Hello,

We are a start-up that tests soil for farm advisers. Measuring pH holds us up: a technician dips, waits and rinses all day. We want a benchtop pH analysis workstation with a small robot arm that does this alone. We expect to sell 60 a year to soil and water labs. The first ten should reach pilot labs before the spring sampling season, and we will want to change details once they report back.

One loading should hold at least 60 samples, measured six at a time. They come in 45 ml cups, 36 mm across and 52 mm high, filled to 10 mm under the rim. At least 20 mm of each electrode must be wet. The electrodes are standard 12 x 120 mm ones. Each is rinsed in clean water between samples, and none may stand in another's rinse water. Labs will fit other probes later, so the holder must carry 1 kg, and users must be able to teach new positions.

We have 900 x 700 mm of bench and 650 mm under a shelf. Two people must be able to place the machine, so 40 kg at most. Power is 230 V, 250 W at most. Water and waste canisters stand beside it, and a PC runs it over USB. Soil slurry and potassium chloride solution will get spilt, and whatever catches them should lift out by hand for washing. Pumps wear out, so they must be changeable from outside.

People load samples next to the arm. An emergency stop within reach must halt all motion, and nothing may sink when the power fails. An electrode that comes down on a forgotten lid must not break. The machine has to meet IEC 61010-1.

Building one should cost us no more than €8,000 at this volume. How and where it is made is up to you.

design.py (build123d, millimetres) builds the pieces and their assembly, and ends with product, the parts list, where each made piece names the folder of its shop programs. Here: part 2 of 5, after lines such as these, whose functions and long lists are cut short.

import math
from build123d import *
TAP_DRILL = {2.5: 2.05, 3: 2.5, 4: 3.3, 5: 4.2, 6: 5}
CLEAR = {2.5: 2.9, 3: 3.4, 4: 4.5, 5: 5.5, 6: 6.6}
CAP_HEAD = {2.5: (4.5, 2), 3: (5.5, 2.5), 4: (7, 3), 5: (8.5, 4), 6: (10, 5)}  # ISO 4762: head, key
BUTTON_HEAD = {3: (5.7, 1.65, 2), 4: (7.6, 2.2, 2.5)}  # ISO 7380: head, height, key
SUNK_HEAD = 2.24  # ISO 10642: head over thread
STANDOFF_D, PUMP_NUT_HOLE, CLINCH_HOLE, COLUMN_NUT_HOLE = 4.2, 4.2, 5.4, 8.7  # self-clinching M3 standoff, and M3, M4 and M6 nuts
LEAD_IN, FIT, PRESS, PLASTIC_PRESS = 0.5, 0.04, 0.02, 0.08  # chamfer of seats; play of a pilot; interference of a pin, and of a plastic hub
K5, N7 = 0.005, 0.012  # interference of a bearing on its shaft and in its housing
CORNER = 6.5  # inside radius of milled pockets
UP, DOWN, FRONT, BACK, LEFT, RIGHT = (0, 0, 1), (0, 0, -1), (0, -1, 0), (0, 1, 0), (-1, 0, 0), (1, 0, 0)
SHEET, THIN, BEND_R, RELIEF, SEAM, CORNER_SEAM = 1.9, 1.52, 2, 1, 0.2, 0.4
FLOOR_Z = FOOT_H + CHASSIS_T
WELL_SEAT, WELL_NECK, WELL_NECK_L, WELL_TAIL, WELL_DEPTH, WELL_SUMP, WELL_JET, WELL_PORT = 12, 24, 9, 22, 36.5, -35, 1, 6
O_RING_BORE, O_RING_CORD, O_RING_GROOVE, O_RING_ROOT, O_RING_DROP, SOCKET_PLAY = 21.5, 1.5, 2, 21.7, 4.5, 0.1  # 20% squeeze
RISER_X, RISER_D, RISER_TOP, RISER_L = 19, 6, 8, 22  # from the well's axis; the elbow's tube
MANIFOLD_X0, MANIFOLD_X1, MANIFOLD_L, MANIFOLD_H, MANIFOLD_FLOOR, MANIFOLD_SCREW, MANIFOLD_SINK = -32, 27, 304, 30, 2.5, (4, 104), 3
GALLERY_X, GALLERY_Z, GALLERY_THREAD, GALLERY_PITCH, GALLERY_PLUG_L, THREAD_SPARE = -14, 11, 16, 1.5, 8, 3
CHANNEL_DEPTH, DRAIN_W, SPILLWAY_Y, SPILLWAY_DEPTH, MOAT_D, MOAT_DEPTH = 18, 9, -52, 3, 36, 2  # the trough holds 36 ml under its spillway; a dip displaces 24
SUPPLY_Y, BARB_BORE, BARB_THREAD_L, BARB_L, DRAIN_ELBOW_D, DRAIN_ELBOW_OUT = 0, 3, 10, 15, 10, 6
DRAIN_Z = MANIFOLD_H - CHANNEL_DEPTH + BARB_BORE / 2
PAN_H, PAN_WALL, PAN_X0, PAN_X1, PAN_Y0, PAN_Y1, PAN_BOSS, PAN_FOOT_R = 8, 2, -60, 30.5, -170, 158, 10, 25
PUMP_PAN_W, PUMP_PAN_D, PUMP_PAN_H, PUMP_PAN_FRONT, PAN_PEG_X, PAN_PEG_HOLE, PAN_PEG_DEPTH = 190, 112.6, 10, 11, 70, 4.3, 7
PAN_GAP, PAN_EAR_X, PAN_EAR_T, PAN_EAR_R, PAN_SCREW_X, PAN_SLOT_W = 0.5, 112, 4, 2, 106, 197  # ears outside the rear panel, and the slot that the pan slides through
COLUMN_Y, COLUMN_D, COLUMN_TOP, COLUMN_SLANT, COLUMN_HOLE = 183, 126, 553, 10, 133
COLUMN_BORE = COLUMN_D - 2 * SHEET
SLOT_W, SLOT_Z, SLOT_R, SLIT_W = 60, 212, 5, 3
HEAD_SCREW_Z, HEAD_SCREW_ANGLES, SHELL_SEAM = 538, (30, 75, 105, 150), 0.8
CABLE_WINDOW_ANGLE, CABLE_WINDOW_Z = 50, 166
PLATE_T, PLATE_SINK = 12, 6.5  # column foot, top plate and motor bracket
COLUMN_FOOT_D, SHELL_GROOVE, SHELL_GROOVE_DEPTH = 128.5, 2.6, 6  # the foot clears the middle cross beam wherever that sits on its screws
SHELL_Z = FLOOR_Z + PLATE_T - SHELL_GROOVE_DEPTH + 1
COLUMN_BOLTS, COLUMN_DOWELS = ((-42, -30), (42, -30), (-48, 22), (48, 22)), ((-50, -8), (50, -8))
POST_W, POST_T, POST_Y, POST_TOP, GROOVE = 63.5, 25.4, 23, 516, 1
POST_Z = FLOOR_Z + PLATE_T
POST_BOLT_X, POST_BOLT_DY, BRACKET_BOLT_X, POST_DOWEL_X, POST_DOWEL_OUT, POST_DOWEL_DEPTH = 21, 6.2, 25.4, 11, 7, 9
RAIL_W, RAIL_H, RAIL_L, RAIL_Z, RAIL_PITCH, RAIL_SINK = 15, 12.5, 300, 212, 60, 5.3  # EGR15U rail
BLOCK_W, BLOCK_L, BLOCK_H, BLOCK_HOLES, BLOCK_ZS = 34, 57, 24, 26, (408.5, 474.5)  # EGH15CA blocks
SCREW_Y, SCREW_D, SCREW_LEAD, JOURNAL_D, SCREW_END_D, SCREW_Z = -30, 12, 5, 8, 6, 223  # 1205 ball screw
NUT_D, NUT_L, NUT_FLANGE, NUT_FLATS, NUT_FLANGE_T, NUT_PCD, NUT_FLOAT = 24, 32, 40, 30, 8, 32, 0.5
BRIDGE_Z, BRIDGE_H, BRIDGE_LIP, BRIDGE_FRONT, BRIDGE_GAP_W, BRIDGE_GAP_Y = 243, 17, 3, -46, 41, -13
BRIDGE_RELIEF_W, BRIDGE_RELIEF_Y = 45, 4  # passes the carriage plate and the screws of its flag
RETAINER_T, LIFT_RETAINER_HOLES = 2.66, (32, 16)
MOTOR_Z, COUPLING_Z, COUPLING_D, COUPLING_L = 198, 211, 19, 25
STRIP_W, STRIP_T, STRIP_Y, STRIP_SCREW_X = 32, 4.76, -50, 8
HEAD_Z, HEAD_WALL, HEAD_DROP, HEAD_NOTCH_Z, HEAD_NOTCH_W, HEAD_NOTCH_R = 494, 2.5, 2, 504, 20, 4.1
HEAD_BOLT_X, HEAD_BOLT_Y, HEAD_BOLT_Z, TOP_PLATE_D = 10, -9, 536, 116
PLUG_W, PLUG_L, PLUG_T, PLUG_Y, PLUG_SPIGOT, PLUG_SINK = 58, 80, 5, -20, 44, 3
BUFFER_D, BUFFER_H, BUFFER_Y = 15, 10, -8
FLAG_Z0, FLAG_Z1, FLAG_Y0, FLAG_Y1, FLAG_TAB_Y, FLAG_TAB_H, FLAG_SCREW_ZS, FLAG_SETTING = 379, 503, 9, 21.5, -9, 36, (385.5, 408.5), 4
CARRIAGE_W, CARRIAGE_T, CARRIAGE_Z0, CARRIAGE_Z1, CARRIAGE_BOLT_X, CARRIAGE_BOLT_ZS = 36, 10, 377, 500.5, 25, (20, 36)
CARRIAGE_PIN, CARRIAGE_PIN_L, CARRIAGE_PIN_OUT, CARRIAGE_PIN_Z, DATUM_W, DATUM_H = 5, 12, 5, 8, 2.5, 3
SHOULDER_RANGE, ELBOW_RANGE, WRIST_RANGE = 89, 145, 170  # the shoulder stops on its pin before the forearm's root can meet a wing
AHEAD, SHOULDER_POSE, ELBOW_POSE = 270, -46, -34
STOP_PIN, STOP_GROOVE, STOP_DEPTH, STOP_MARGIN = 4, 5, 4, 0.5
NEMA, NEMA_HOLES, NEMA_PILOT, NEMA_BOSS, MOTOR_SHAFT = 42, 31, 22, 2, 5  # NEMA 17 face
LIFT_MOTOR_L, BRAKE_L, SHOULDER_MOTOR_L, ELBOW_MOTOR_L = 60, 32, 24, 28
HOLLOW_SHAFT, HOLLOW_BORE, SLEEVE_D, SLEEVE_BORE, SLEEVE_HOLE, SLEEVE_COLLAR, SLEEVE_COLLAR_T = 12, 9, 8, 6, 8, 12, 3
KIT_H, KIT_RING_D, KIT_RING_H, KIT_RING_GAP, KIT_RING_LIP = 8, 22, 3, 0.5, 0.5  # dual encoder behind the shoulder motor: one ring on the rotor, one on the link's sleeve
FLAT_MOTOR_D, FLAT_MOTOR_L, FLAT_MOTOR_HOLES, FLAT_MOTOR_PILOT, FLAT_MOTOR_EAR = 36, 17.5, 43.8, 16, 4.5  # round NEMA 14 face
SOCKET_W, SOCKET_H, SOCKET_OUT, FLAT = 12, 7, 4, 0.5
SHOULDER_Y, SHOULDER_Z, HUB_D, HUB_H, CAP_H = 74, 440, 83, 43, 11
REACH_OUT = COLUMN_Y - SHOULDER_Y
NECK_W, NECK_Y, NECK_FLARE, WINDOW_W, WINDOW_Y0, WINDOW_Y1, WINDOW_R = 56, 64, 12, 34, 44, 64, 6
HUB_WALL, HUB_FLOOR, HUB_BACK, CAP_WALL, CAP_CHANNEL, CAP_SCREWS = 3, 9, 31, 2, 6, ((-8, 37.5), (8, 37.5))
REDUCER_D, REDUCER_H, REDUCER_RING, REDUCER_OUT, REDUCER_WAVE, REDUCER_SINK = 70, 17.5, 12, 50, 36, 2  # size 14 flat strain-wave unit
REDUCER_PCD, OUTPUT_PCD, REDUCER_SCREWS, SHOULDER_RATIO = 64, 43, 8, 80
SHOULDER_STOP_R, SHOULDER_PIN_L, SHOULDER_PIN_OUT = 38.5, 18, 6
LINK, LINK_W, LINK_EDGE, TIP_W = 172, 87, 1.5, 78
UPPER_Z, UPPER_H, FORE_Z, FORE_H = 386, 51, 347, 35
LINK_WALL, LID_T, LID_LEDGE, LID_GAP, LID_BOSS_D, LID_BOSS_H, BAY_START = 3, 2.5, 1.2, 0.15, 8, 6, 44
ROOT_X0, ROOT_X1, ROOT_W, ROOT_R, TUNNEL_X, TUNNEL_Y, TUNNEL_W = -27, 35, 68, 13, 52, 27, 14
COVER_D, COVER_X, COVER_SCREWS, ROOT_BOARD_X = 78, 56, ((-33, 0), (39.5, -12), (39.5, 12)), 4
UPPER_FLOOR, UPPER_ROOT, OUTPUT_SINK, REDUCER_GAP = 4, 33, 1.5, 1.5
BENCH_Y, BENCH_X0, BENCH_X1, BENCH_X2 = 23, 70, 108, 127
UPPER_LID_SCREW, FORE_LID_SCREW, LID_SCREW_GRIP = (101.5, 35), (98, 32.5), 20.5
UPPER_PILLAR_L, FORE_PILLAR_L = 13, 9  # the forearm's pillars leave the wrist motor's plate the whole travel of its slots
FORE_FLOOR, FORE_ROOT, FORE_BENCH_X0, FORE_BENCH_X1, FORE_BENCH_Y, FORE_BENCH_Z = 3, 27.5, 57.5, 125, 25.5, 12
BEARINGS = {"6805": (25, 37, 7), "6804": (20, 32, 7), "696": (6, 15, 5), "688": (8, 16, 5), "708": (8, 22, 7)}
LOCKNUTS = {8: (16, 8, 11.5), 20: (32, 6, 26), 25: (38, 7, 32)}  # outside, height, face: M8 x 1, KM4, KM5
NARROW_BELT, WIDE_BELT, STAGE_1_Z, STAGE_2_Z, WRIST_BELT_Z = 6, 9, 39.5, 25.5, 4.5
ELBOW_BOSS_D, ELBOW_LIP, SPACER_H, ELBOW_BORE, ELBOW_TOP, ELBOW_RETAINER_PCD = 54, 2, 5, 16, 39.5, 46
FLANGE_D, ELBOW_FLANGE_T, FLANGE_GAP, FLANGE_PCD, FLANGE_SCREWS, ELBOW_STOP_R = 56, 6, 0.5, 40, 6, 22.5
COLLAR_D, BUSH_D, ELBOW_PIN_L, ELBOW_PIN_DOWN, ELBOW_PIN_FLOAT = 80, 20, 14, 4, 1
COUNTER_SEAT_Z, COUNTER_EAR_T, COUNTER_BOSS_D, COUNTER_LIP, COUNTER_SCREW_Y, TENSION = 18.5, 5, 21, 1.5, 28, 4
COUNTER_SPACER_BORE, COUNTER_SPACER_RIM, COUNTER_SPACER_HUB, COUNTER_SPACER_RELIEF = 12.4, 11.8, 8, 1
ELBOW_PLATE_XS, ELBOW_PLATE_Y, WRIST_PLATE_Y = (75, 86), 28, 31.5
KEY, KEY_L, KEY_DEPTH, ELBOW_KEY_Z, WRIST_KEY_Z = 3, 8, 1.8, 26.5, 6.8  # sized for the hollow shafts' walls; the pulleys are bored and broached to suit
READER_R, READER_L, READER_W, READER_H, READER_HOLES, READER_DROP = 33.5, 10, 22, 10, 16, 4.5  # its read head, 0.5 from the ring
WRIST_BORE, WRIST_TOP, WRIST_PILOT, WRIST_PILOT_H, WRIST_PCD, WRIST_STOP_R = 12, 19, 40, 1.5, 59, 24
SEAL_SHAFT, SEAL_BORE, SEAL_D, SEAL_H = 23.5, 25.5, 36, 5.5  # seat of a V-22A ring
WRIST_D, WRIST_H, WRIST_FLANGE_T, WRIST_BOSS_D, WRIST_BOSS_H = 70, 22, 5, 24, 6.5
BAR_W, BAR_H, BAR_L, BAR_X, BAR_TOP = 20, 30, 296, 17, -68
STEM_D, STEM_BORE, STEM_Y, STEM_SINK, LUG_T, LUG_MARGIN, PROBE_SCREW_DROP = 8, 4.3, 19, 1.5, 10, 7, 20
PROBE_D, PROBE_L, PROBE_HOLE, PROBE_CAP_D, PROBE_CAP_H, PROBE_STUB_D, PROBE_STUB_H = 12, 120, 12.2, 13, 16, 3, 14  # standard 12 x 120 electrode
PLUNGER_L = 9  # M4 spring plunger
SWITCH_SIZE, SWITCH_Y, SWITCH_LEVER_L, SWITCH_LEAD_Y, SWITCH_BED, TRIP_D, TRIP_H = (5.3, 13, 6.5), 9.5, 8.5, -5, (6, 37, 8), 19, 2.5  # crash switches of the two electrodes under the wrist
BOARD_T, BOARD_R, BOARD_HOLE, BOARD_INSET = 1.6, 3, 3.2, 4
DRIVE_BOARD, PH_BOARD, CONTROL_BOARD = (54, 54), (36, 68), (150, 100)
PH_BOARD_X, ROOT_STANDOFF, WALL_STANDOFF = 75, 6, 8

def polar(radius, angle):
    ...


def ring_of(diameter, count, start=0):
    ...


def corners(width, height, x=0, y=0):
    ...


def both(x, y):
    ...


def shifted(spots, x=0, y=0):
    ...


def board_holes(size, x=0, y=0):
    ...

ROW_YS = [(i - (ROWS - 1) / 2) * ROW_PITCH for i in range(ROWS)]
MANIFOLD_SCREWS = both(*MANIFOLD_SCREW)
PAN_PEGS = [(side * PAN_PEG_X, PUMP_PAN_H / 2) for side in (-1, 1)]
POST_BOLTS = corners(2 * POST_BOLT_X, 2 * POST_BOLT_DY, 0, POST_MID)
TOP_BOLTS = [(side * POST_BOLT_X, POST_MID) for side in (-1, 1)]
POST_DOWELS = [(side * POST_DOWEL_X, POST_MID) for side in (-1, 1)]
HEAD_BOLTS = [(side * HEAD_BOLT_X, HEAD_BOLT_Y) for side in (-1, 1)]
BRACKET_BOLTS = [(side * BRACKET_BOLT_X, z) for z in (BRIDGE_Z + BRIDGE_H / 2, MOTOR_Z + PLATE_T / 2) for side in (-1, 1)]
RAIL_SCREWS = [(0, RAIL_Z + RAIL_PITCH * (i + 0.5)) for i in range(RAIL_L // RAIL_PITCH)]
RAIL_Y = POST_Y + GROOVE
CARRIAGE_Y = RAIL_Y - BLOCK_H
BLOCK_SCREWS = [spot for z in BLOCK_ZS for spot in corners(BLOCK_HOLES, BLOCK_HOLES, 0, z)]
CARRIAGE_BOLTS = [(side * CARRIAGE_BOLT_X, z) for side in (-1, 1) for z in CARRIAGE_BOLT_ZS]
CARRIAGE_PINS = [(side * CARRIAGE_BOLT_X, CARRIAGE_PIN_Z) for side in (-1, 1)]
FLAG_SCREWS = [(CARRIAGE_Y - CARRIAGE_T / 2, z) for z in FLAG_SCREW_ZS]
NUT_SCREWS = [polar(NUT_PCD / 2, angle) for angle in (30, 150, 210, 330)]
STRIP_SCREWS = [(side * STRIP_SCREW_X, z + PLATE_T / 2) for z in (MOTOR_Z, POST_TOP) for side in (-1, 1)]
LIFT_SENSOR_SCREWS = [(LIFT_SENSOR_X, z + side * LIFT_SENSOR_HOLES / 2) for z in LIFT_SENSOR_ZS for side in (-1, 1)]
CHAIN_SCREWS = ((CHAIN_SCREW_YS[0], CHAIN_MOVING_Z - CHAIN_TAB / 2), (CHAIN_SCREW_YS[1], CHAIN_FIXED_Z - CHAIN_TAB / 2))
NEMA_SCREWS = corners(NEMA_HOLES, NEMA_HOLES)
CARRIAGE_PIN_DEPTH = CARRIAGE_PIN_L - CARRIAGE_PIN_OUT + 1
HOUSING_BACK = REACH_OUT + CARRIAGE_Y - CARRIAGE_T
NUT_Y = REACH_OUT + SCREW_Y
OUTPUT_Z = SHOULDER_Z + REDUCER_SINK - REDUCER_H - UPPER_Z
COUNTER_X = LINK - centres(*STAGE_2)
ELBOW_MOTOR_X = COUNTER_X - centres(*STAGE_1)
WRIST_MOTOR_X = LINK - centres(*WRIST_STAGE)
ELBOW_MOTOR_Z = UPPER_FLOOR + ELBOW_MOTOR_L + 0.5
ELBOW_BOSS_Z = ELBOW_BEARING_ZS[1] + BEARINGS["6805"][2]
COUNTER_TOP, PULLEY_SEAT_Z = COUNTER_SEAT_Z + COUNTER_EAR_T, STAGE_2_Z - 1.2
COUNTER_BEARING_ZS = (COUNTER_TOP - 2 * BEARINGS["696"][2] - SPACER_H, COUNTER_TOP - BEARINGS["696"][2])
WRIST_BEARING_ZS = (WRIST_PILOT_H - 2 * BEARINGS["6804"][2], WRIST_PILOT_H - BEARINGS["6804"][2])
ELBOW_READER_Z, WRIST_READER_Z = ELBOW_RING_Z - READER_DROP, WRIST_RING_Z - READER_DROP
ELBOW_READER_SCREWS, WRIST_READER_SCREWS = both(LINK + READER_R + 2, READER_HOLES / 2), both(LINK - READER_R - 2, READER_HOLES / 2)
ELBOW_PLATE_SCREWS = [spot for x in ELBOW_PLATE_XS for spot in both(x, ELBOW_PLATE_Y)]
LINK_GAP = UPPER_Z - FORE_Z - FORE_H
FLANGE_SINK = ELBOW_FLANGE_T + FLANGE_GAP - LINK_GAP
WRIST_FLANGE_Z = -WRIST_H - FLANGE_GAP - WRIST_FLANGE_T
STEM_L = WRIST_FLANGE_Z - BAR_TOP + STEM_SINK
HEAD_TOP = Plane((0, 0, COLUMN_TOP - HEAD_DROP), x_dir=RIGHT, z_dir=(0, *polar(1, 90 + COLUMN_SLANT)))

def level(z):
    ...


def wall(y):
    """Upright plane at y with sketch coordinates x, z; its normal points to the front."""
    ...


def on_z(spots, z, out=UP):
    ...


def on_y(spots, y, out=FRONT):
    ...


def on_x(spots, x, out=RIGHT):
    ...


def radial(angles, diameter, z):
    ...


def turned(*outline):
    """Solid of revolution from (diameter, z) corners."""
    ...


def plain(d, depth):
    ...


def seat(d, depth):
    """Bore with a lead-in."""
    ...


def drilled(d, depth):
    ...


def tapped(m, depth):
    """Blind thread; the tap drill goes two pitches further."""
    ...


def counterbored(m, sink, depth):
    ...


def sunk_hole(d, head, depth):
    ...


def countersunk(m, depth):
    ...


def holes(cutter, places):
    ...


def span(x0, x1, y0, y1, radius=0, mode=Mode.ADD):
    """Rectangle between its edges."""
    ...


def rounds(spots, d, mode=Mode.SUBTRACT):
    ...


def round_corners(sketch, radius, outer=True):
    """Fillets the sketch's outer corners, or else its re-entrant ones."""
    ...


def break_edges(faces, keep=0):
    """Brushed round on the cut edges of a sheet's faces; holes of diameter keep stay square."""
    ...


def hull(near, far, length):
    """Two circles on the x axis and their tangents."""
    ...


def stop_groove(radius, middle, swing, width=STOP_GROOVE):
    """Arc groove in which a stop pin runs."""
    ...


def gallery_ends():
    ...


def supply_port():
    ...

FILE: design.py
def drain_port():
    return on_y([(RISER_X, DRAIN_Z)], -MANIFOLD_L / 2)[0]


def make_manifold():
    """The wells plug into sockets that a drilled gallery feeds. Their waste falls freely into an open trough, and a moat leads there what runs down a well's outside.
    The trough drains by its front end, and spills toward the leak sensor if it backs up."""
    sockets = [(0, y) for y in ROW_YS]
    with BuildPart() as manifold:
        with BuildSketch():
            span(MANIFOLD_X0, MANIFOLD_X1, -MANIFOLD_L / 2, MANIFOLD_L / 2, 5)
        extrude(amount=MANIFOLD_H)
        with BuildSketch(level(MANIFOLD_H)), Locations((RISER_X, 0)):
            SlotCenterToCenter(2 * ROW_YS[-1], DRAIN_W, rotation=90)
        extrude(amount=-CHANNEL_DEPTH, mode=Mode.SUBTRACT)
        with BuildSketch(level(MANIFOLD_H)):
            span(MANIFOLD_X0, RISER_X, SPILLWAY_Y - DRAIN_W / 2, SPILLWAY_Y + DRAIN_W / 2)
        extrude(amount=-SPILLWAY_DEPTH, mode=Mode.SUBTRACT)
        holes(plain(MOAT_D, MOAT_DEPTH), on_z(sockets, MANIFOLD_H))
        holes(seat(WELL_NECK + SOCKET_PLAY, MANIFOLD_H - MOAT_DEPTH - MANIFOLD_FLOOR), on_z(sockets, MANIFOLD_H - MOAT_DEPTH))
        holes(counterbored(4, MANIFOLD_SINK, MANIFOLD_H), on_z(MANIFOLD_SCREWS, MANIFOLD_H))
        holes(plain(PAN_BOSS + 0.2, PAN_H - THIN), on_z(MANIFOLD_SCREWS, 0, DOWN))
        holes(plain(GALLERY_THREAD - GALLERY_PITCH, MANIFOLD_L), gallery_ends()[:1])
        holes(plain(GALLERY_THREAD, GALLERY_PLUG_L + THREAD_SPARE), gallery_ends())
        holes(drilled(TAP_DRILL[6], MANIFOLD_L / 2 - ROW_YS[-1]), [drain_port()])
        holes(plain(6, BARB_THREAD_L + THREAD_SPARE), [supply_port(), drain_port()])
    return manifold.part


def well_pan_outline(inset):
    """The wide corner clears a foot's nut."""
    with BuildSketch() as outline:
        span(PAN_X0 + inset, PAN_X1 - inset, PAN_Y0 + inset, PAN_Y1 - inset)
        wide, *others = outline.vertices().sort_by_distance((PAN_X0, PAN_Y0, 0))
        fillet(others, CORNER + PAN_WALL - inset)
        fillet(outline.vertices().sort_by_distance(wide)[0], PAN_FOOT_R - inset)
    return outline.sketch


def make_well_pan():
    """Catches what leaks from manifold and barbs; the screws pass through bosses as high as its rim."""
    with BuildPart() as pan:
        with BuildSketch():
            add(well_pan_outline(0))
            rounds(MANIFOLD_SCREWS, CLEAR[4])
        extrude(amount=PAN_H)
        with BuildSketch(level(THIN)):
            add(well_pan_outline(PAN_WALL))
            rounds(MANIFOLD_SCREWS, PAN_BOSS)
        extrude(amount=PAN_H, mode=Mode.SUBTRACT)
    return pan.part


def make_pump_pan():
    """Lies under pumps, valve and unions, on two pegs of the bulkhead and on the rear beam. It slides out through the rear panel, to which two thumb screws hold its ears."""
    half = PUMP_PAN_W / 2
    with BuildPart() as pan:
        with BuildSketch() as outline:
            span(-half, half, 0, PUMP_PAN_D + 1)
            span(-PAN_EAR_X, PAN_EAR_X, PUMP_PAN_D, PUMP_PAN_D + PAN_EAR_T)
            round_corners(outline, PAN_EAR_R, outer=False)
            fillet(outline.vertices().group_by(Axis.Y)[0], CORNER + PAN_WALL)
        extrude(amount=PUMP_PAN_H)
        with BuildSketch(level(PAN_WALL)) as hollow:
            span(PAN_WALL - half, half - PAN_WALL, PAN_WALL, PUMP_PAN_D - PAN_WALL)
            for x, _ in PAN_PEGS:
                span(x - PAN_BOSS / 2, x + PAN_BOSS / 2, 0, PUMP_PAN_FRONT, mode=Mode.SUBTRACT)
            round_corners(hollow, CORNER)
        extrude(amount=PUMP_PAN_H, mode=Mode.SUBTRACT)
        holes(drilled(PAN_PEG_HOLE, PAN_PEG_DEPTH), on_y(PAN_PEGS, 0))
        holes(sunk_hole(PAN_PEG_HOLE, PAN_PEG_HOLE + 4, 3), on_y(PAN_PEGS, 0))  # wide enough to find the pegs blind
        holes(plain(CLEAR[4], PAN_EAR_T), on_y([(side * PAN_SCREW_X, PUMP_PAN_H / 2) for side in (-1, 1)], PUMP_PAN_D + PAN_EAR_T, BACK))
    return pan.part


# ---- Column
def shell_groove():
    """The column's two half shells stand in it."""
    with BuildSketch() as groove:
        Circle((COLUMN_D - SHEET + SHELL_GROOVE) / 2)
        Circle((COLUMN_D - SHEET - SHELL_GROOVE) / 2, mode=Mode.SUBTRACT)
    return groove.sketch


def make_column_foot():
    with BuildPart() as foot:
        with BuildSketch():
            Circle(COLUMN_FOOT_D / 2)
            rounds(POST_DOWELS, 6 - PRESS)
            with Locations(COLUMN_DOWELS[1]):
                SlotCenterToCenter(2, 6 + FIT, mode=Mode.SUBTRACT)
        extrude(amount=PLATE_T)
        holes(seat(6 + PRESS, PLATE_T), on_z(COLUMN_DOWELS[:1], 0, DOWN))
        holes(counterbored(6, PLATE_SINK, PLATE_T), on_z(POST_BOLTS, 0, DOWN) + on_z(COLUMN_BOLTS, PLATE_T))
        with BuildSketch(level(PLATE_T)):
            add(shell_groove())
        extrude(amount=-SHELL_GROOVE_DEPTH, mode=Mode.SUBTRACT)
    return foot.part


def make_post():
    with BuildPart() as post:
        with BuildSketch(wall(POST_Y)):
            span(-POST_W / 2, POST_W / 2, POST_Z, POST_TOP)
        extrude(amount=-POST_T)
        with BuildSketch(wall(POST_Y)):  # seats of the rail, which is pushed against the left edge, and of the bearing bridge
            span(-RAIL_W / 2, RAIL_W / 2 + LEAD_IN, RAIL_Z - 2 * CORNER, POST_TOP + 2 * CORNER, CORNER)
            span(-POST_W, POST_W, BRIDGE_Z - FIT, BRIDGE_Z + BRIDGE_H + FIT)
        extrude(amount=-GROOVE, mode=Mode.SUBTRACT)
        holes(tapped(4, 10.5), on_y(RAIL_SCREWS, RAIL_Y))
        holes(tapped(2.5, 5), on_y(LIFT_SENSOR_SCREWS, POST_Y))
        holes(counterbored(5, 5.5, POST_T), on_y(BRACKET_BOLTS, POST_Y + POST_T, BACK))
        holes(tapped(6, 12.5), on_z(POST_BOLTS, POST_Z, DOWN) + on_z(TOP_BOLTS, POST_TOP))
        holes(drilled(6 + PRESS, POST_DOWEL_DEPTH), on_z(POST_DOWELS, POST_Z, DOWN))
        holes(tapped(3, 8), on_x(CHAIN_SCREWS[1:], POST_W / 2) + on_x(CHAIN_SCREWS[1:], -POST_W / 2, LEFT))
    return post.part


def make_top_plate():
    """The ball screw's upper bearing floats in it, clear of the seat's floor."""
    outside = BEARINGS["688"][1]
    with BuildPart() as plate:
        with BuildSketch():
            Circle(TOP_PLATE_D / 2)
            span(-COLUMN_D, COLUMN_D, -COLUMN_D, STRIP_Y, mode=Mode.SUBTRACT)
            rounds([(0, SCREW_Y)], outside - 2)
            rounds(HEAD_BOLTS + [(0, BUFFER_Y)], 4)
        extrude(amount=PLATE_T)
        holes(seat(outside + FIT / 2, POST_TOP + PLATE_T - TOP_BEARING_Z + 0.5), on_z([(0, SCREW_Y)], PLATE_T))
        holes(counterbored(6, PLATE_SINK, PLATE_T), on_z(TOP_BOLTS, PLATE_T))
        holes(tapped(3, 8.2), on_y(shifted(STRIP_SCREWS[2:], y=-POST_TOP), STRIP_Y))
    return plate.part


def make_bearing_bridge():
    """Holds the ball screw's fixed end; the blocks and the carriage's tail pass between its legs."""
    outside = BEARINGS["708"][1]
    with BuildPart() as bridge:
        with BuildSketch() as outline:
            span(-POST_W / 2, POST_W / 2, BRIDGE_FRONT, RAIL_Y)
            fillet(outline.vertices().group_by(Axis.Y)[0], 10)
            span(-BRIDGE_GAP_W / 2, BRIDGE_GAP_W / 2, BRIDGE_GAP_Y, COLUMN_D, CORNER, Mode.SUBTRACT)
            span(-BRIDGE_RELIEF_W / 2, BRIDGE_RELIEF_W / 2, BRIDGE_GAP_Y, BRIDGE_RELIEF_Y, CORNER, Mode.SUBTRACT)
            rounds([(0, SCREW_Y)], outside - 3)
        extrude(amount=BRIDGE_H)
        holes(seat(outside, BRIDGE_H - BRIDGE_LIP), on_z([(0, SCREW_Y)], BRIDGE_H))
        holes(tapped(3, 6.5), on_z(corners(*LIFT_RETAINER_HOLES, 0, SCREW_Y), BRIDGE_H))
        holes(tapped(5, 12.5), on_y(shifted(BRACKET_BOLTS[:2], y=-BRIDGE_Z), RAIL_Y, BACK))
    return bridge.part


def make_lift_retainer():
    with BuildPart() as retainer:
        with BuildSketch():
            RectangleRounded(LIFT_RETAINER_HOLES[0] + 10, LIFT_RETAINER_HOLES[1] + 14, 5)
            rounds([(0, 0)], BEARINGS["708"][1] - 3)
            rounds(corners(*LIFT_RETAINER_HOLES), CLEAR[3])
        extrude(amount=RETAINER_T)
    return retainer.part


def make_motor_bracket():
    with BuildPart() as bracket:
        with BuildSketch() as outline:
            span(-POST_W / 2, POST_W / 2, STRIP_Y, POST_Y)
            fillet(outline.vertices().group_by(Axis.Y)[0], 10)
            rounds(shifted(NEMA_SCREWS, y=SCREW_Y), CLEAR[3])
            rounds([(0, BUFFER_Y)], 4)
        extrude(amount=PLATE_T)
        holes(seat(NEMA_PILOT + FIT, PLATE_T), on_z([(0, SCREW_Y)], 0, DOWN))
        holes(tapped(5, 12), on_y(shifted(BRACKET_BOLTS[2:], y=-MOTOR_Z), POST_Y, BACK))
        holes(tapped(3, 8.2), on_y(shifted(STRIP_SCREWS[:2], y=-MOTOR_Z), STRIP_Y))
    return bracket.part


def make_front_strip():
    """The column's second post; it hides the ball screw."""
    with BuildPart() as strip:
        with BuildSketch(wall(STRIP_Y)):
            span(-STRIP_W / 2, STRIP_W / 2, MOTOR_Z, POST_TOP + PLATE_T - 0.5, 1)
        extrude(amount=STRIP_T)
        holes(countersunk(3, STRIP_T), on_y(STRIP_SCREWS, STRIP_Y - STRIP_T))
    return strip.part


def make_right_column_shell(brushed=True):
    """Rolled half shell, which lifts out of the foot; the slit under the slot is the halves' front seam."""
    radius, half = COLUMN_D / 2, math.degrees(math.asin(SLOT_W / COLUMN_D))
    rim = COLUMN_TOP + polar(radius, half - 90)[1] * math.tan(math.radians(COLUMN_SLANT))
    with BuildPart() as shell:
        with BuildSketch(level(SHELL_Z)):
            Circle(radius)
            Circle(COLUMN_BORE / 2, mode=Mode.SUBTRACT)
            span(-COLUMN_D, SLIT_W / 2, -COLUMN_D, 0, mode=Mode.SUBTRACT)
            span(-COLUMN_D, SHELL_SEAM / 2, 0, COLUMN_D, mode=Mode.SUBTRACT)
        extrude(amount=COLUMN_TOP)
        split(bisect_by=Plane((0, 0, COLUMN_TOP), z_dir=HEAD_TOP.z_dir), keep=Keep.BOTTOM)
        for middle, swing, z0, z1 in ((-90, half, SLOT_Z, 2 * COLUMN_TOP), (90, CABLE_WINDOW_ANGLE, FLOOR_Z, CABLE_WINDOW_Z)):
            with BuildSketch(level(z0)):
                with BuildLine():
                    Polyline((0, 0), *[polar(2 * COLUMN_D, middle + k * swing) for k in (-1, 0, 1)], close=True)
                make_face()
            extrude(amount=z1 - z0, dir=UP, mode=Mode.SUBTRACT)
        across = [edge for edge in shell.edges() if edge.length < 1.5 * SHEET and edge.center().X > SLIT_W and edge.center().Z > SHELL_Z + 1]
        fillet([edge for edge in across if edge.center().Z < rim + 1], SLOT_R)
        if brushed:
            break_edges(shell.faces().sort_by(SortBy.AREA)[-2:])
        holes(plain(CLEAR[3], 2 * SHEET), radial(HEAD_SCREW_ANGLES[:2], COLUMN_D, HEAD_SCREW_Z))
    return shell.part


def make_left_column_shell(brushed=True):
    with BuildPart() as shell:
        add(make_right_column_shell(brushed))
        mirror(about=Plane.YZ, mode=Mode.REPLACE)
    return shell.part


def head_notches():
    """The carriage's cheeks rise into these."""
    with BuildSketch(Plane.XZ) as notches:
        for side in (-1, 1):
            span(side * STRIP_W / 2, side * (STRIP_W / 2 + HEAD_NOTCH_W), HEAD_Z - 2 * HEAD_NOTCH_R, HEAD_NOTCH_Z, HEAD_NOTCH_R)
    return notches.sketch


def make_column_head():
    diameter = COLUMN_BORE - 0.1
    with BuildPart() as head:
        with BuildSketch(level(HEAD_Z)):
            Circle(diameter / 2)
        extrude(amount=COLUMN_D)
        split(bisect_by=HEAD_TOP, keep=Keep.BOTTOM)
        holes(plain(diameter - 2 * HEAD_WALL, POST_TOP + PLATE_T - HEAD_Z), on_z([(0, 0)], HEAD_Z, DOWN))
        extrude(head_notches(), amount=COLUMN_D, dir=FRONT, mode=Mode.SUBTRACT)
        holes(plain(PLUG_SPIGOT, PLUG_SINK), [HEAD_TOP.location * Location((0, PLUG_Y, 0))])
        holes(counterbored(4, COLUMN_TOP - HEAD_BOLT_Z, COLUMN_TOP - POST_TOP), on_z(HEAD_BOLTS, COLUMN_TOP))
        holes(tapped(3, 8), radial(HEAD_SCREW_ANGLES, COLUMN_BORE, HEAD_SCREW_Z))
    return head.part


def make_column_cap():
    """Taped onto the head, over its two screws."""
    spigot = PLUG_SPIGOT - 0.3
    with BuildPart() as cap:
        with BuildSketch():
            SlotOverall(PLUG_L, PLUG_W, rotation=90)
        extrude(amount=PLUG_T)
        fillet(cap.edges().group_by(Axis.Z)[-1], LINK_EDGE)
        add(turned((0, 0), (spigot, 0), (spigot, 2 * LEAD_IN - PLUG_SINK), (spigot - 2 * LEAD_IN, LEAD_IN - PLUG_SINK), (0, LEAD_IN - PLUG_SINK)))
    return cap.part


# ---- Carriage and shoulder
def carriage_pin_slot():
    with BuildSketch(wall(CARRIAGE_Y - CARRIAGE_T)) as slot, Locations(*shifted(CARRIAGE_PINS[1:], y=SHOULDER_Z)):
        SlotCenterToCenter(1, CARRIAGE_PIN + FIT)
    return slot.sketch


def make_carriage_plate():
    """Both blocks are pushed against the datum edge on its back; a reamed hole and a slot take the shoulder housing's dowels."""
    with BuildPart() as plate:
        with BuildSketch(wall(CARRIAGE_Y + DATUM_H)) as outline:
            span(-BLOCK_W / 2 - DATUM_W, CARRIAGE_W / 2, CARRIAGE_Z0, CARRIAGE_Z1)
            span(-POST_W / 2, POST_W / 2, SHOULDER_Z, SHOULDER_Z + HUB_H)
            round_corners(outline, 2)
            round_corners(outline, CORNER, outer=False)
            rounds(shifted(CARRIAGE_BOLTS, y=SHOULDER_Z), CLEAR[5])
        extrude(amount=CARRIAGE_T + DATUM_H)
        with BuildSketch(wall(CARRIAGE_Y + DATUM_H)):
            span(-POST_W, POST_W, CARRIAGE_Z0, CARRIAGE_Z1)
            span(-BLOCK_W / 2 - DATUM_W, -BLOCK_W / 2, CARRIAGE_Z0, CARRIAGE_Z1, mode=Mode.SUBTRACT)
        extrude(amount=DATUM_H, mode=Mode.SUBTRACT)
        holes(counterbored(4, 4.5, CARRIAGE_T), on_y(BLOCK_SCREWS, CARRIAGE_Y - CARRIAGE_T))
        holes(seat(CARRIAGE_PIN + PRESS, CARRIAGE_T), on_y(shifted(CARRIAGE_PINS[:1], y=SHOULDER_Z), CARRIAGE_Y - CARRIAGE_T))
        extrude(carriage_pin_slot(), amount=CARRIAGE_T, dir=BACK, mode=Mode.SUBTRACT)
        holes(tapped(3, 8), on_x(FLAG_SCREWS, CARRIAGE_W / 2))
    return plate.part


def make_lift_flag():
    """Steel target of both lift sensors, set by its slots: its upper end is home, its lower end trips the limit, which it then covers down to the buffer."""
    with BuildPart() as flag:
        with BuildSketch(Plane.YZ) as outline:
            span(FLAG_Y0, FLAG_Y1, FLAG_Z0, FLAG_Z1)
            span(FLAG_TAB_Y, FLAG_Y1, FLAG_Z0, FLAG_Z0 + FLAG_TAB_H)
            fillet(outline.vertices(), 1)
            with Locations(*FLAG_SCREWS):
                SlotCenterToCenter(FLAG_SETTING, CLEAR[3], rotation=90, mode=Mode.SUBTRACT)
        extrude(amount=THIN)
    return flag.part


def make_shoulder_housing():
    with BuildPart() as housing:
        with BuildSketch() as outline:
            Circle(HUB_D / 2)
            side = [(NECK_W / 2, 0), (NECK_W / 2, NECK_Y), (POST_W / 2, NECK_Y + NECK_FLARE), (POST_W / 2, HOUSING_BACK)]
            Polygon(*side, *[(-x, y) for x, y in side[::-1]], align=None)
            round_corners(outline, CORNER, outer=False)
            span(-WINDOW_W / 2, WINDOW_W / 2, WINDOW_Y0, WINDOW_Y1, WINDOW_R, Mode.SUBTRACT)
        extrude(amount=HUB_H)
        with BuildSketch(level(HUB_H)) as bay:
            Circle(HUB_D / 2 - HUB_WALL)
            span(-HUB_D, HUB_D, HUB_BACK, HUB_D, mode=Mode.SUBTRACT)
            round_corners(bay, CORNER)
        extrude(amount=HUB_FLOOR - HUB_H, mode=Mode.SUBTRACT)
        holes(seat(REDUCER_D + FIT, REDUCER_SINK), on_z([(0, 0)], 0, DOWN))
        holes(plain(NEMA_PILOT + FIT, HUB_FLOOR), on_z([(0, 0)], HUB_FLOOR))
        holes(plain(3, HUB_FLOOR), on_z(ring_of(REDUCER_PCD, REDUCER_SCREWS, 22.5), HUB_FLOOR))
        holes(counterbored(3, 3.3, HUB_FLOOR - REDUCER_SINK), on_z(NEMA_SCREWS, REDUCER_SINK, DOWN))
        holes(seat(NUT_D + NUT_FLOAT, HUB_H), on_z([(0, NUT_Y)], 0, DOWN))  # the ball nut centres on its screw, and is tightened after a run along the rail
        holes(tapped(4, 9.5), on_z(shifted(NUT_SCREWS, y=NUT_Y), 0, DOWN))
        holes(drilled(STOP_PIN - PRESS, SHOULDER_PIN_L - SHOULDER_PIN_OUT + 1), on_z([(0, SHOULDER_STOP_R)], 0, DOWN))
        holes(tapped(3, 6.5), on_z(CAP_SCREWS, HUB_H))
        holes(tapped(5, 11.5), on_y(CARRIAGE_BOLTS, HOUSING_BACK, BACK))
        holes(drilled(CARRIAGE_PIN - PRESS, CARRIAGE_PIN_DEPTH), on_y(CARRIAGE_PINS, HOUSING_BACK, BACK))
        chain = shifted(CHAIN_SCREWS[:1], REACH_OUT, -SHOULDER_Z)
        holes(tapped(3, 7.5), on_x(chain, POST_W / 2) + on_x(chain, -POST_W / 2, LEFT))
    return housing.part

def make_shoulder_cap():
    """Its two tails cover the cables on their way into the column."""
    channel = (NECK_W + WINDOW_W) / 4
    with BuildPart() as cap:
        with BuildSketch() as outline:
            Circle(HUB_D / 2)
            span(-NECK_W / 2, NECK_W / 2, 0, NECK_Y)
            round_corners(outline, CORNER, outer=False)
            span(-WINDOW_W / 2, WINDOW_W / 2, WINDOW_Y0, HUB_D, WINDOW_R, Mode.SUBTRACT)
        extrude(amount=CAP_H)
        with BuildSketch() as hollow:
            Circle(HUB_D / 2 - CAP_WALL)
            span(-HUB_D, HUB_D, HUB_BACK, HUB_D, mode=Mode.SUBTRACT)
            for side in (-1, 1):
                span(side * (channel - CAP_CHANNEL / 2), side * (channel + CAP_CHANNEL / 2), 0, HUB_D)
                span(side * (channel - 2 * CAP_CHANNEL + 2.5), side * (channel + CAP_CHANNEL / 2), 0, WINDOW_Y0 - 3, 3)
        extrude(amount=CAP_H - CAP_WALL, mode=Mode.SUBTRACT)
        holes(countersunk(3, CAP_H), on_z(CAP_SCREWS, CAP_H))
    return cap.part


SLEEVE_L = SHOULDER_Z + HUB_FLOOR + SHOULDER_MOTOR_L + KIT_H - KIT_RING_LIP - UPPER_Z - UPPER_ROOT


def make_cable_sleeve():
    """Pressed into the upper link down to its collar, which holds it square inside the motor's shaft. It brings the link's angle up to the encoder."""
    seat_l = OUTPUT_Z - UPPER_ROOT
    collar = seat_l + SLEEVE_COLLAR_T
    return turned((SLEEVE_BORE, 0), (SLEEVE_HOLE - 0.6, 0), (SLEEVE_HOLE + PRESS / 2, 0.3), (SLEEVE_HOLE + PRESS / 2, seat_l), (SLEEVE_COLLAR, seat_l), (SLEEVE_COLLAR, collar),
                  (SLEEVE_D, collar), (SLEEVE_D, SLEEVE_L - 0.3), (SLEEVE_D - 0.6, SLEEVE_L), (SLEEVE_BORE, SLEEVE_L))


# ---- Links
def link_bay(tip, inset, islands=()):
    """The room under a link's lid, less what stands in it (x0, x1, y0 of a bench on each side)."""
    with BuildSketch() as bay:
        add(hull(LINK_W / 2 - inset, tip / 2 - inset, LINK))
        span(-LINK_W, BAY_START + inset - LINK_WALL, -LINK_W, LINK_W, mode=Mode.SUBTRACT)
        for x0, x1, y0 in islands:
            for side in (-1, 1):
                span(x0, x1, side * y0, side * LINK_W, mode=Mode.SUBTRACT)
        round_corners(bay, CORNER + LINK_WALL - inset)
    return bay.sketch


def cover_outline(gap):
    with BuildSketch() as outline:
        Circle(COVER_D / 2 + gap)
        span(0, COVER_X + gap, -COVER_D / 2 - gap, COVER_D / 2 + gap)
        fillet(outline.vertices().group_by(Axis.X)[-1], CORNER + gap)
    return outline.sketch


def link_body(tip, height, root, lid_screw):
    """What both links share: outline, lid seat, and the board's bay under the root with two tunnels for cables."""
    with BuildPart() as link:
        extrude(hull(LINK_W / 2, tip / 2, LINK), amount=height)
        fillet(link.edges().group_by(Axis.Z)[0] + link.edges().group_by(Axis.Z)[-1], LINK_EDGE)
        with BuildSketch(level(height)):
            add(link_bay(tip, LINK_WALL - LID_LEDGE))
        extrude(amount=-LID_T, mode=Mode.SUBTRACT)
        with BuildSketch(level(height)):
            add(link_bay(tip, LINK_WALL))
        extrude(amount=-LID_T - LID_BOSS_H, mode=Mode.SUBTRACT)
        extrude(cover_outline(LID_GAP), amount=THIN, mode=Mode.SUBTRACT)
        with BuildSketch():
            span(ROOT_X0, ROOT_X1, -ROOT_W / 2, ROOT_W / 2, ROOT_R)
            for side in (-1, 1):
                span(0, TUNNEL_X, side * (TUNNEL_Y - TUNNEL_W / 2), side * (TUNNEL_Y + TUNNEL_W / 2), CORNER)
        extrude(amount=root, mode=Mode.SUBTRACT)
        holes(tapped(3, 7.5), on_z(COVER_SCREWS, THIN, DOWN))
        holes(counterbored(3, height - LID_T - LID_BOSS_H - LID_SCREW_GRIP, height), on_z(both(*lid_screw), 0, DOWN))
    return link.part


def pillar(lid_screw, length):
    x, y = lid_screw
    return x - length / 2, x + length / 2, y - 4.5


def make_upper_link():
    outside = BEARINGS["6805"][1]
    with BuildPart() as link:
        add(link_body(LINK_W, UPPER_H, UPPER_ROOT, UPPER_LID_SCREW))
        motor_bench, long_bench = (BENCH_X0, BENCH_X1, BENCH_Y), (BENCH_X0, BENCH_X2, BENCH_Y)
        steps = (UPPER_H - LID_T - LID_BOSS_H, ELBOW_MOTOR_Z, ELBOW_READER_Z, ELBOW_BOSS_Z, COUNTER_SEAT_Z, UPPER_FLOOR)
        for top, z, bench in zip(steps, steps[1:], (pillar(UPPER_LID_SCREW, UPPER_PILLAR_L), motor_bench, motor_bench, motor_bench, long_bench)):
            with BuildSketch(level(z)) as bay:  # down to the motor's benches, the sensor's pad, the elbow's boss, the countershaft's benches, the floor
                add(link_bay(LINK_W, LINK_WALL, [bench]))
                if z < ELBOW_READER_Z:
                    span(LINK + READER_R - READER_L / 2, 2 * LINK, -READER_W / 2 - 1, READER_W / 2 + 1, mode=Mode.SUBTRACT)
                if z < ELBOW_BOSS_Z:
                    span(LINK, 2 * LINK, -READER_W / 2 - 1, READER_W / 2 + 1, mode=Mode.SUBTRACT)
                    rounds([(LINK, 0)], ELBOW_BOSS_D)
                round_corners(bay, CORNER)
            extrude(amount=top - z, mode=Mode.SUBTRACT)
        holes(plain(REDUCER_D + 2 * REDUCER_GAP, UPPER_H - OUTPUT_Z - OUTPUT_SINK), on_z([(0, 0)], UPPER_H))
        holes(seat(REDUCER_OUT + FIT, OUTPUT_SINK), on_z([(0, 0)], OUTPUT_Z + OUTPUT_SINK))
        with BuildSketch(level(UPPER_H)):
            add(stop_groove(SHOULDER_STOP_R - 0.2, 180, SHOULDER_RANGE - 1, STOP_GROOVE + 0.6))
        extrude(amount=-STOP_DEPTH, mode=Mode.SUBTRACT)
        holes(plain(CLEAR[3], OUTPUT_Z - UPPER_ROOT), on_z(ring_of(OUTPUT_PCD, REDUCER_SCREWS), OUTPUT_Z))
        holes(plain(SLEEVE_HOLE - PRESS, OUTPUT_Z - UPPER_ROOT), on_z([(0, 0)], OUTPUT_Z))
        holes(seat(outside, ELBOW_BOSS_Z - ELBOW_LIP), on_z([(LINK, 0)], ELBOW_BOSS_Z))
        holes(plain(outside - 3, ELBOW_LIP), on_z([(LINK, 0)], ELBOW_LIP))
        with BuildSketch(), Locations((LINK, 0)):
            add(stop_groove(ELBOW_STOP_R, 180, ELBOW_RANGE))
        extrude(amount=STOP_DEPTH, mode=Mode.SUBTRACT)
        holes(tapped(3, 7), on_z(shifted(ring_of(ELBOW_RETAINER_PCD, 3, 60), LINK), ELBOW_BOSS_Z) + on_z(ELBOW_PLATE_SCREWS, ELBOW_MOTOR_Z))
        holes(tapped(4, 8.5), on_z(both(COUNTER_X, COUNTER_SCREW_Y), COUNTER_SEAT_Z))
        holes(tapped(2.5, 4), on_z(ELBOW_READER_SCREWS, ELBOW_READER_Z))
    return link.part


def forearm_pin_slot():
    """The pilot centres the forearm on the elbow shaft; the stop pin's tail only clocks it, in this radial slot."""
    with BuildSketch(level(FORE_ROOT)) as slot, Locations((-ELBOW_STOP_R, 0)):
        SlotCenterToCenter(ELBOW_PIN_FLOAT, STOP_PIN + FIT)
    return slot.sketch


def make_forearm():
    with BuildPart() as link:
        add(link_body(TIP_W, FORE_H, FORE_ROOT, FORE_LID_SCREW))
        steps = (FORE_H - LID_T - LID_BOSS_H, FORE_BENCH_Z, FORE_FLOOR)
        for top, z, bench in zip(steps, steps[1:], (pillar(FORE_LID_SCREW, FORE_PILLAR_L), (FORE_BENCH_X0, FORE_BENCH_X1, FORE_BENCH_Y))):
            with BuildSketch(level(z)):  # down to the benches of board and motor, then to the floor
                add(link_bay(TIP_W, LINK_WALL, [bench]))
            extrude(amount=top - z, mode=Mode.SUBTRACT)
        with BuildSketch(level(FORE_FLOOR)), Locations((LINK - READER_R, 0)):
            RectangleRounded(READER_L, READER_W, 2)
        extrude(amount=WRIST_READER_Z - FORE_FLOOR)
        holes(seat(FLANGE_D + FIT, FLANGE_SINK), on_z([(0, 0)], FORE_H))
        holes(plain(BUSH_D, FORE_H - FORE_ROOT), on_z([(0, 0)], FORE_H))
        holes(plain(CLEAR[4], FORE_H - FORE_ROOT), on_z(ring_of(FLANGE_PCD, FLANGE_SCREWS, 30), FORE_H))
        extrude(forearm_pin_slot(), amount=FORE_H - FORE_ROOT, dir=UP, mode=Mode.SUBTRACT)
        holes(seat(WRIST_PILOT + FIT, WRIST_PILOT_H), on_z([(LINK, 0)], 0, DOWN))
        holes(plain(BEARINGS["6804"][1] - 3, FORE_FLOOR), on_z([(LINK, 0)], FORE_FLOOR))
        holes(countersunk(3, FORE_FLOOR), on_z(shifted(ring_of(WRIST_PCD, 4, 45), LINK), FORE_FLOOR))
        holes(tapped(3, 7), on_z(both(WRIST_MOTOR_X, WRIST_PLATE_Y), FORE_BENCH_Z))
        holes(tapped(3, 5.5), on_z(board_holes(PH_BOARD, PH_BOARD_X), FORE_BENCH_Z))
        holes(tapped(2.5, 4), on_z(WRIST_READER_SCREWS, WRIST_READER_Z))
    return link.part


def lid(tip, screw):
    """Flush lid, screwed from under the link."""
    with BuildPart() as cover:
        extrude(link_bay(tip, LINK_WALL - LID_LEDGE + LID_GAP), amount=LID_T)
        with BuildSketch():
            rounds(both(*screw), LID_BOSS_D, Mode.ADD)
        extrude(amount=-LID_BOSS_H)
        holes(tapped(3, 5.3), on_z(both(*screw), -LID_BOSS_H, DOWN))
    return cover.part


def make_upper_lid():
    return lid(LINK_W, UPPER_LID_SCREW)


def make_forearm_lid():
    return lid(TIP_W, FORE_LID_SCREW)


def make_root_cover():
    with BuildPart() as cover:
        with BuildSketch():
            add(cover_outline(0))
            rounds(COVER_SCREWS, CLEAR[3])
            rounds(board_holes(DRIVE_BOARD, ROOT_BOARD_X), STANDOFF_D)
        extrude(amount=THIN)
    return cover.part


# ---- Elbow and wrist
def make_elbow_motor_plate():
    with BuildPart() as plate:
        with BuildSketch() as outline:
            span(-NEMA / 2, NEMA / 2 - 1, -NEMA / 2, NEMA / 2)
            span(ELBOW_PLATE_XS[0] - ELBOW_MOTOR_X - 7, NEMA / 2 - 1, -ELBOW_PLATE_Y - 4.5, ELBOW_PLATE_Y + 4.5)
            round_corners(outline, 2)
            rounds([(0, 0)], NEMA_PILOT + 0.3)
            rounds(NEMA_SCREWS, CLEAR[3])
            with Locations(*shifted(ELBOW_PLATE_SCREWS, -ELBOW_MOTOR_X)):
                SlotCenterToCenter(TENSION, CLEAR[3], mode=Mode.SUBTRACT)
        extrude(amount=RETAINER_T)
    return plate.part


def make_wrist_motor_plate():
    with BuildPart() as plate:
        with BuildSketch() as outline:
            Rectangle(FLAT_MOTOR_PILOT + 10, FLAT_MOTOR_HOLES + 7)
            Rectangle(TENSION + 8, 2 * WRIST_PLATE_Y + 9)
            round_corners(outline, 2)
            rounds([(0, 0)], FLAT_MOTOR_PILOT + 0.3)
            rounds(both(0, FLAT_MOTOR_HOLES / 2), CLEAR[3])
            with Locations(*both(0, WRIST_PLATE_Y)):
                SlotCenterToCenter(TENSION, CLEAR[3], mode=Mode.SUBTRACT)
        extrude(amount=SHEET)
    return plate.part


def make_counter_housing():
    outside, depth = BEARINGS["696"][1], COUNTER_TOP - COUNTER_BEARING_ZS[0]
    with BuildPart() as housing:
        with BuildSketch() as outline:
            Rectangle(TENSION + 12, 2 * COUNTER_SCREW_Y + 11)
            Circle(COUNTER_BOSS_D / 2)
            round_corners(outline, 2)
            round_corners(outline, CORNER, outer=False)
            with Locations(*both(0, COUNTER_SCREW_Y)):
                SlotCenterToCenter(TENSION, CLEAR[4], mode=Mode.SUBTRACT)
        extrude(amount=-COUNTER_EAR_T)
        add(plain(COUNTER_BOSS_D, depth + COUNTER_LIP))
        holes(seat(outside - N7, depth), on_z([(0, 0)], 0))
        holes(plain(outside - 2.3, COUNTER_LIP), on_z([(0, 0)], -depth))
    return housing.part


def make_countershaft():
    d, z0, z1, collar = BEARINGS["696"][0], COUNTER_BEARING_ZS[0] - 1, STAGE_1_Z + NARROW_BELT + 1, PULLEY_SEAT_Z
    with BuildPart() as shaft:
        add(turned((0, z0), (d - 1, z0), (d + K5, z0 + LEAD_IN), (d + K5, COUNTER_TOP), (d + 2, COUNTER_TOP), (d + 2, collar), (d - FIT, collar), (d - FIT, z1 - LEAD_IN), (d - 1, z1), (0, z1)))
        with BuildSketch(level(z1)):  # flat for the two pulleys
            span(d / 2 - FLAT - FIT / 2, d, -d, d)
        extrude(amount=collar - z1, mode=Mode.SUBTRACT)
    return shaft.part


def keyway(diameter, z):
    with BuildPart() as cutter:
        with BuildSketch(Plane.YZ.offset(diameter / 2 - KEY_DEPTH)), Locations((0, z)):
            SlotOverall(KEY_L, KEY, rotation=90)
        extrude(amount=KEY)
    return cutter.part


def make_elbow_shaft():
    """M25 x 1.5 at its top for the locknut; the flange carries the forearm."""
    d, z0, z1 = BEARINGS["6805"][0], -FLANGE_GAP - ELBOW_FLANGE_T, ELBOW_TOP
    with BuildPart() as shaft:
        add(turned((ELBOW_BORE + 2, z0), (FLANGE_D - 1, z0), (FLANGE_D, z0 + LEAD_IN), (FLANGE_D, -FLANGE_GAP), (d + 3.5, -FLANGE_GAP), (d + 3.5, ELBOW_LIP), (d + K5, ELBOW_LIP),
                   (d + K5, ELBOW_BOSS_Z), (d, ELBOW_BOSS_Z + LEAD_IN), (d, z1 - 1), (d - 2, z1), (ELBOW_BORE + 2, z1), (ELBOW_BORE, z1 - 1), (ELBOW_BORE, z0 + 1)))
        holes(plain(4, ELBOW_FLANGE_T), on_z(ring_of(FLANGE_PCD, FLANGE_SCREWS, 30), -FLANGE_GAP))
        holes(plain(STOP_PIN - PRESS, ELBOW_FLANGE_T), on_z([(-ELBOW_STOP_R, 0)], -FLANGE_GAP))
        add(keyway(d, ELBOW_KEY_Z), mode=Mode.SUBTRACT)
    return shaft.part


def make_wrist_shaft():
    """M20 x 1 at its top for the locknut; the flange carries the probe bar."""
    d, z0, z1, face = BEARINGS["6804"][0], WRIST_FLANGE_Z - WRIST_BOSS_H, WRIST_TOP, WRIST_FLANGE_Z + WRIST_FLANGE_T
    with BuildPart() as shaft:
        add(turned((WRIST_BORE + 2, z0), (WRIST_BOSS_D - 1, z0), (WRIST_BOSS_D, z0 + LEAD_IN), (WRIST_BOSS_D, WRIST_FLANGE_Z), (FLANGE_D - 1, WRIST_FLANGE_Z), (FLANGE_D, WRIST_FLANGE_Z + LEAD_IN),
                   (FLANGE_D, face), (SEAL_SHAFT, face), (SEAL_SHAFT, WRIST_BEARING_ZS[0]), (d + K5, WRIST_BEARING_ZS[0]), (d + K5, WRIST_PILOT_H), (d, WRIST_PILOT_H + LEAD_IN),
                   (d, z1 - 0.7), (d - 1.4, z1), (WRIST_BORE + 2, z1), (WRIST_BORE, z1 - 1), (WRIST_BORE, z0 + 1)))
        holes(plain(4, WRIST_FLANGE_T), on_z(both(0, STEM_Y), face))
        holes(plain(STOP_PIN - PRESS, WRIST_FLANGE_T), on_z([(WRIST_STOP_R, 0)], face))
        add(keyway(d, WRIST_KEY_Z), mode=Mode.SUBTRACT)
    return shaft.part


def make_wrist_housing():
    outside, top, lip = BEARINGS["6804"][1], WRIST_PILOT_H - 0.1, SEAL_H - WRIST_H
    with BuildPart() as housing:
        add(turned((SEAL_D, -WRIST_H), (WRIST_D - 1, -WRIST_H), (WRIST_D, LEAD_IN - WRIST_H), (WRIST_D, 0), (WRIST_PILOT, 0), (WRIST_PILOT, top - LEAD_IN), (WRIST_PILOT - 1, top), (outside + 1, top),
                   (outside, top - LEAD_IN), (outside, WRIST_BEARING_ZS[0]), (outside - 3, WRIST_BEARING_ZS[0]), (outside - 3, WRIST_BEARING_ZS[0] - 1), (SEAL_BORE, WRIST_BEARING_ZS[0] - 1),
                   (SEAL_BORE, lip), (SEAL_D, lip)))
        with BuildSketch(level(-WRIST_H)):
            add(stop_groove(WRIST_STOP_R, 360 - AHEAD, WRIST_RANGE))
        extrude(amount=STOP_DEPTH, mode=Mode.SUBTRACT)
        holes(tapped(3, 8), on_z(ring_of(WRIST_PCD, 4, 45), 0))
    return housing.part


def tube(outside, inside, length):
    with BuildPart() as ring:
        with BuildSketch():
            Circle(outside / 2)
            Circle(inside / 2, mode=Mode.SUBTRACT)
        extrude(amount=length)
    return ring.part


def make_elbow_spacer():
    return tube(BEARINGS["6805"][1] - 0.1, BEARINGS["6805"][1] - 3.6, SPACER_H)


def make_elbow_inner_spacer():
    return tube(BEARINGS["6805"][0] + 3.5, BEARINGS["6805"][0] + 0.1, SPACER_H)


def make_counter_spacer():
    return tube(BEARINGS["696"][1] - 0.1, COUNTER_SPACER_BORE, SPACER_H)


def make_counter_inner_spacer():
    """The lower bearing is pressed on up to it. Its rim centres the outer spacer on the way into the housing; the two are faced to one length as a pair."""
    bore, hub, rim, z0, z1 = BEARINGS["696"][0] + 0.1, COUNTER_SPACER_HUB, COUNTER_SPACER_RIM, COUNTER_SPACER_RELIEF, SPACER_H - COUNTER_SPACER_RELIEF
    return turned((bore, 0), (hub, 0), (hub, z0), (rim, z0), (rim, z1), (hub, z1), (hub, SPACER_H), (bore, SPACER_H))


def make_elbow_collar():
    """Lies round the flange, captive between the links."""
    return tube(COLLAR_D, FLANGE_D + 0.4, LINK_GAP - 1)


def make_elbow_retainer():
    with BuildPart() as retainer:
        with BuildSketch():
            Circle(ELBOW_BOSS_D / 2)
            rounds([(0, 0)], BEARINGS["6805"][1] - 3)
            rounds(ring_of(ELBOW_RETAINER_PCD, 3, 60), CLEAR[3])
        extrude(amount=SHEET)
    return retainer.part


# ---- Head
def make_stem():
    return tube(STEM_D, STEM_BORE, STEM_L)


def make_trip_collar():
    """Pressed onto the plug of an electrode under the wrist, which can rise only 16. It holds a crash switch shut; after 1.5 of rise that opens, and the lift stops within 4 more."""
    bore = PROBE_CAP_D - PLASTIC_PRESS
    return turned((bore, 0), (TRIP_D, 0), (TRIP_D, TRIP_H - LEAD_IN), (TRIP_D - 2 * LEAD_IN, TRIP_H), (bore + 2 * LEAD_IN, TRIP_H), (bore, TRIP_H - LEAD_IN))


def switch_bed():
    with BuildSketch() as bed, Locations((BAR_X, 0)):
        SlotOverall(SWITCH_BED[1], SWITCH_BED[0], rotation=90)
    return bed.sketch


def make_probe_bar():
    left = BAR_X - BAR_W / 2
    with BuildPart() as bar:
        with BuildSketch():
            span(left, left + BAR_W, -BAR_L / 2, BAR_L / 2, 1)
        extrude(amount=-BAR_H)
        with BuildSketch() as lug:
            span(-LUG_MARGIN, BAR_X, -STEM_Y - LUG_MARGIN, STEM_Y + LUG_MARGIN)
            span(left, BAR_X, -BAR_L / 4, BAR_L / 4)
            fillet(lug.vertices().group_by(Axis.X)[0], 4)
            round_corners(lug, CORNER, outer=False)
        extrude(amount=-LUG_T)
        extrude(switch_bed(), amount=-SWITCH_BED[2], mode=Mode.SUBTRACT)  # the crash switches are potted in it
        holes(seat(PROBE_HOLE, BAR_H), on_z([(BAR_X, y) for y in ROW_YS], 0))
        holes(plain(STEM_D + 0.1, STEM_SINK), on_z(both(0, STEM_Y), 0))
        holes(plain(CLEAR[4], LUG_T), on_z(both(0, STEM_Y), 0))
        holes(plain(4, BAR_W / 2), on_x([(y, -PROBE_SCREW_DROP) for y in ROW_YS], left, LEFT))
    return bar.part


# ---- Boards
def board(size):
    with BuildPart() as laminate:
        with BuildSketch():
            RectangleRounded(*size, BOARD_R)
            rounds(board_holes(size), BOARD_HOLE)
        extrude(amount=BOARD_T)
    return laminate.part


def make_drive_board():
    return board(DRIVE_BOARD)


def make_ph_board():
    return board(PH_BOARD)


def make_control_board():
    return board(CONTROL_BOARD)


# ---- Bought parts: fasteners
def hex_socket(across, top, depth):
    with BuildPart() as key:
        with BuildSketch(level(top)):
            RegularPolygon(across / 2, 6, major_radius=False)
        extrude(amount=-depth)
    return key.part


def shank(m, length):
    return (0, -length), (0.76 * m, -length), (m, 0.12 * m - length)


def make_cap_screw(m, length):
    head, key = CAP_HEAD[m]
    with BuildPart() as screw:
        add(turned(*shank(m, length), (m, 0), (head, 0), (head, 0.9 * m), (0.9 * head, m), (0, m)))
        add(hex_socket(key, m, 0.55 * m), mode=Mode.SUBTRACT)
    return screw.part


def make_button_screw(m, length):
    head, height, key = BUTTON_HEAD[m]
    with BuildPart() as screw:
        add(turned(*shank(m, length), (m, 0), (head, 0), (head, 0.15 * height), (0.9 * head, 0.4 * height), (0.45 * head, height), (0, height)))
        add(hex_socket(key, height, 0.6 * height), mode=Mode.SUBTRACT)
    return screw.part


def make_sunk_screw(m, length):
    with BuildPart() as screw:
        add(turned(*shank(m, length), (m, (1 - SUNK_HEAD) * m / 2), (SUNK_HEAD * m, 0), (0, 0)))
        add(hex_socket(2, 0, 1.3), mode=Mode.SUBTRACT)
    return screw.part


def make_set_screw(m, length):
    with BuildPart() as screw:
        add(turned(*shank(m, length), (m, 0), (0, 0)))
        add(hex_socket(m / 2, 0, 0.5 * m), mode=Mode.SUBTRACT)
    return screw.part


def make_plunger():
    """Its sprung nose steadies an electrode, which slides up under a few newtons if its tip meets anything."""
    with BuildPart() as plunger:
        add(make_set_screw(4, PLUNGER_L - 0.5))
        add(turned((0, 1 - PLUNGER_L), (2.5, 1 - PLUNGER_L), (1.5, -PLUNGER_L), (0, -PLUNGER_L)))
    return plunger.part


def make_thumb_screw():
    return turned(*shank(4, 10), (4, 0), (8, 0), (8, 6), (16, 6), (16, 9.5), (0, 9.5))


def make_nut(m, across, height):
    with BuildPart() as nut:
        with BuildSketch():
            RegularPolygon(across / 2, 6, major_radius=False)
            Circle(m / 2, mode=Mode.SUBTRACT)
        extrude(amount=height)
        add(turned((0, 0), (across, 0), (1.16 * across, 0.13 * height), (1.16 * across, 0.87 * height), (across, height), (0, height)), mode=Mode.INTERSECT)
    return nut.part


def make_nyloc(m, across, metal, height):
    with BuildPart() as nut:
        add(make_nut(m, across, metal))
        add(turned((m, metal), (0.94 * across, metal), (0.8 * across, height), (m, height)))
    return nut.part


def make_locknut(m):
    outside, height, face = LOCKNUTS[m]
    with BuildPart() as nut:
        add(turned((m, 0), (face, 0), (outside, 1.5), (outside, height), (m, height)))
        with BuildSketch(), PolarLocations(outside / 2, 4):
            Rectangle(4, min(5, outside / 5))
        extrude(amount=height, mode=Mode.SUBTRACT)
    return nut.part


def make_dowel(d, length):
    return turned((0, 0), (0.8 * d, 0), (d, 0.1 * d), (d, length - 0.1 * d), (0.8 * d, length), (0, length))


def make_clinch_nut(m=4, hole=CLINCH_HOLE, outside=7.9, height=2):
    return turned((m, -0.9), (hole, -0.9), (hole, 0), (outside, 0), (outside, height), (m, height))


def make_standoff(length):
    return tube(STANDOFF_D, 3, length)


def make_stud(m):
    return turned((0, 0), (m, 0), (m, 10 - 0.12 * m), (0.77 * m, 10), (0, 10))
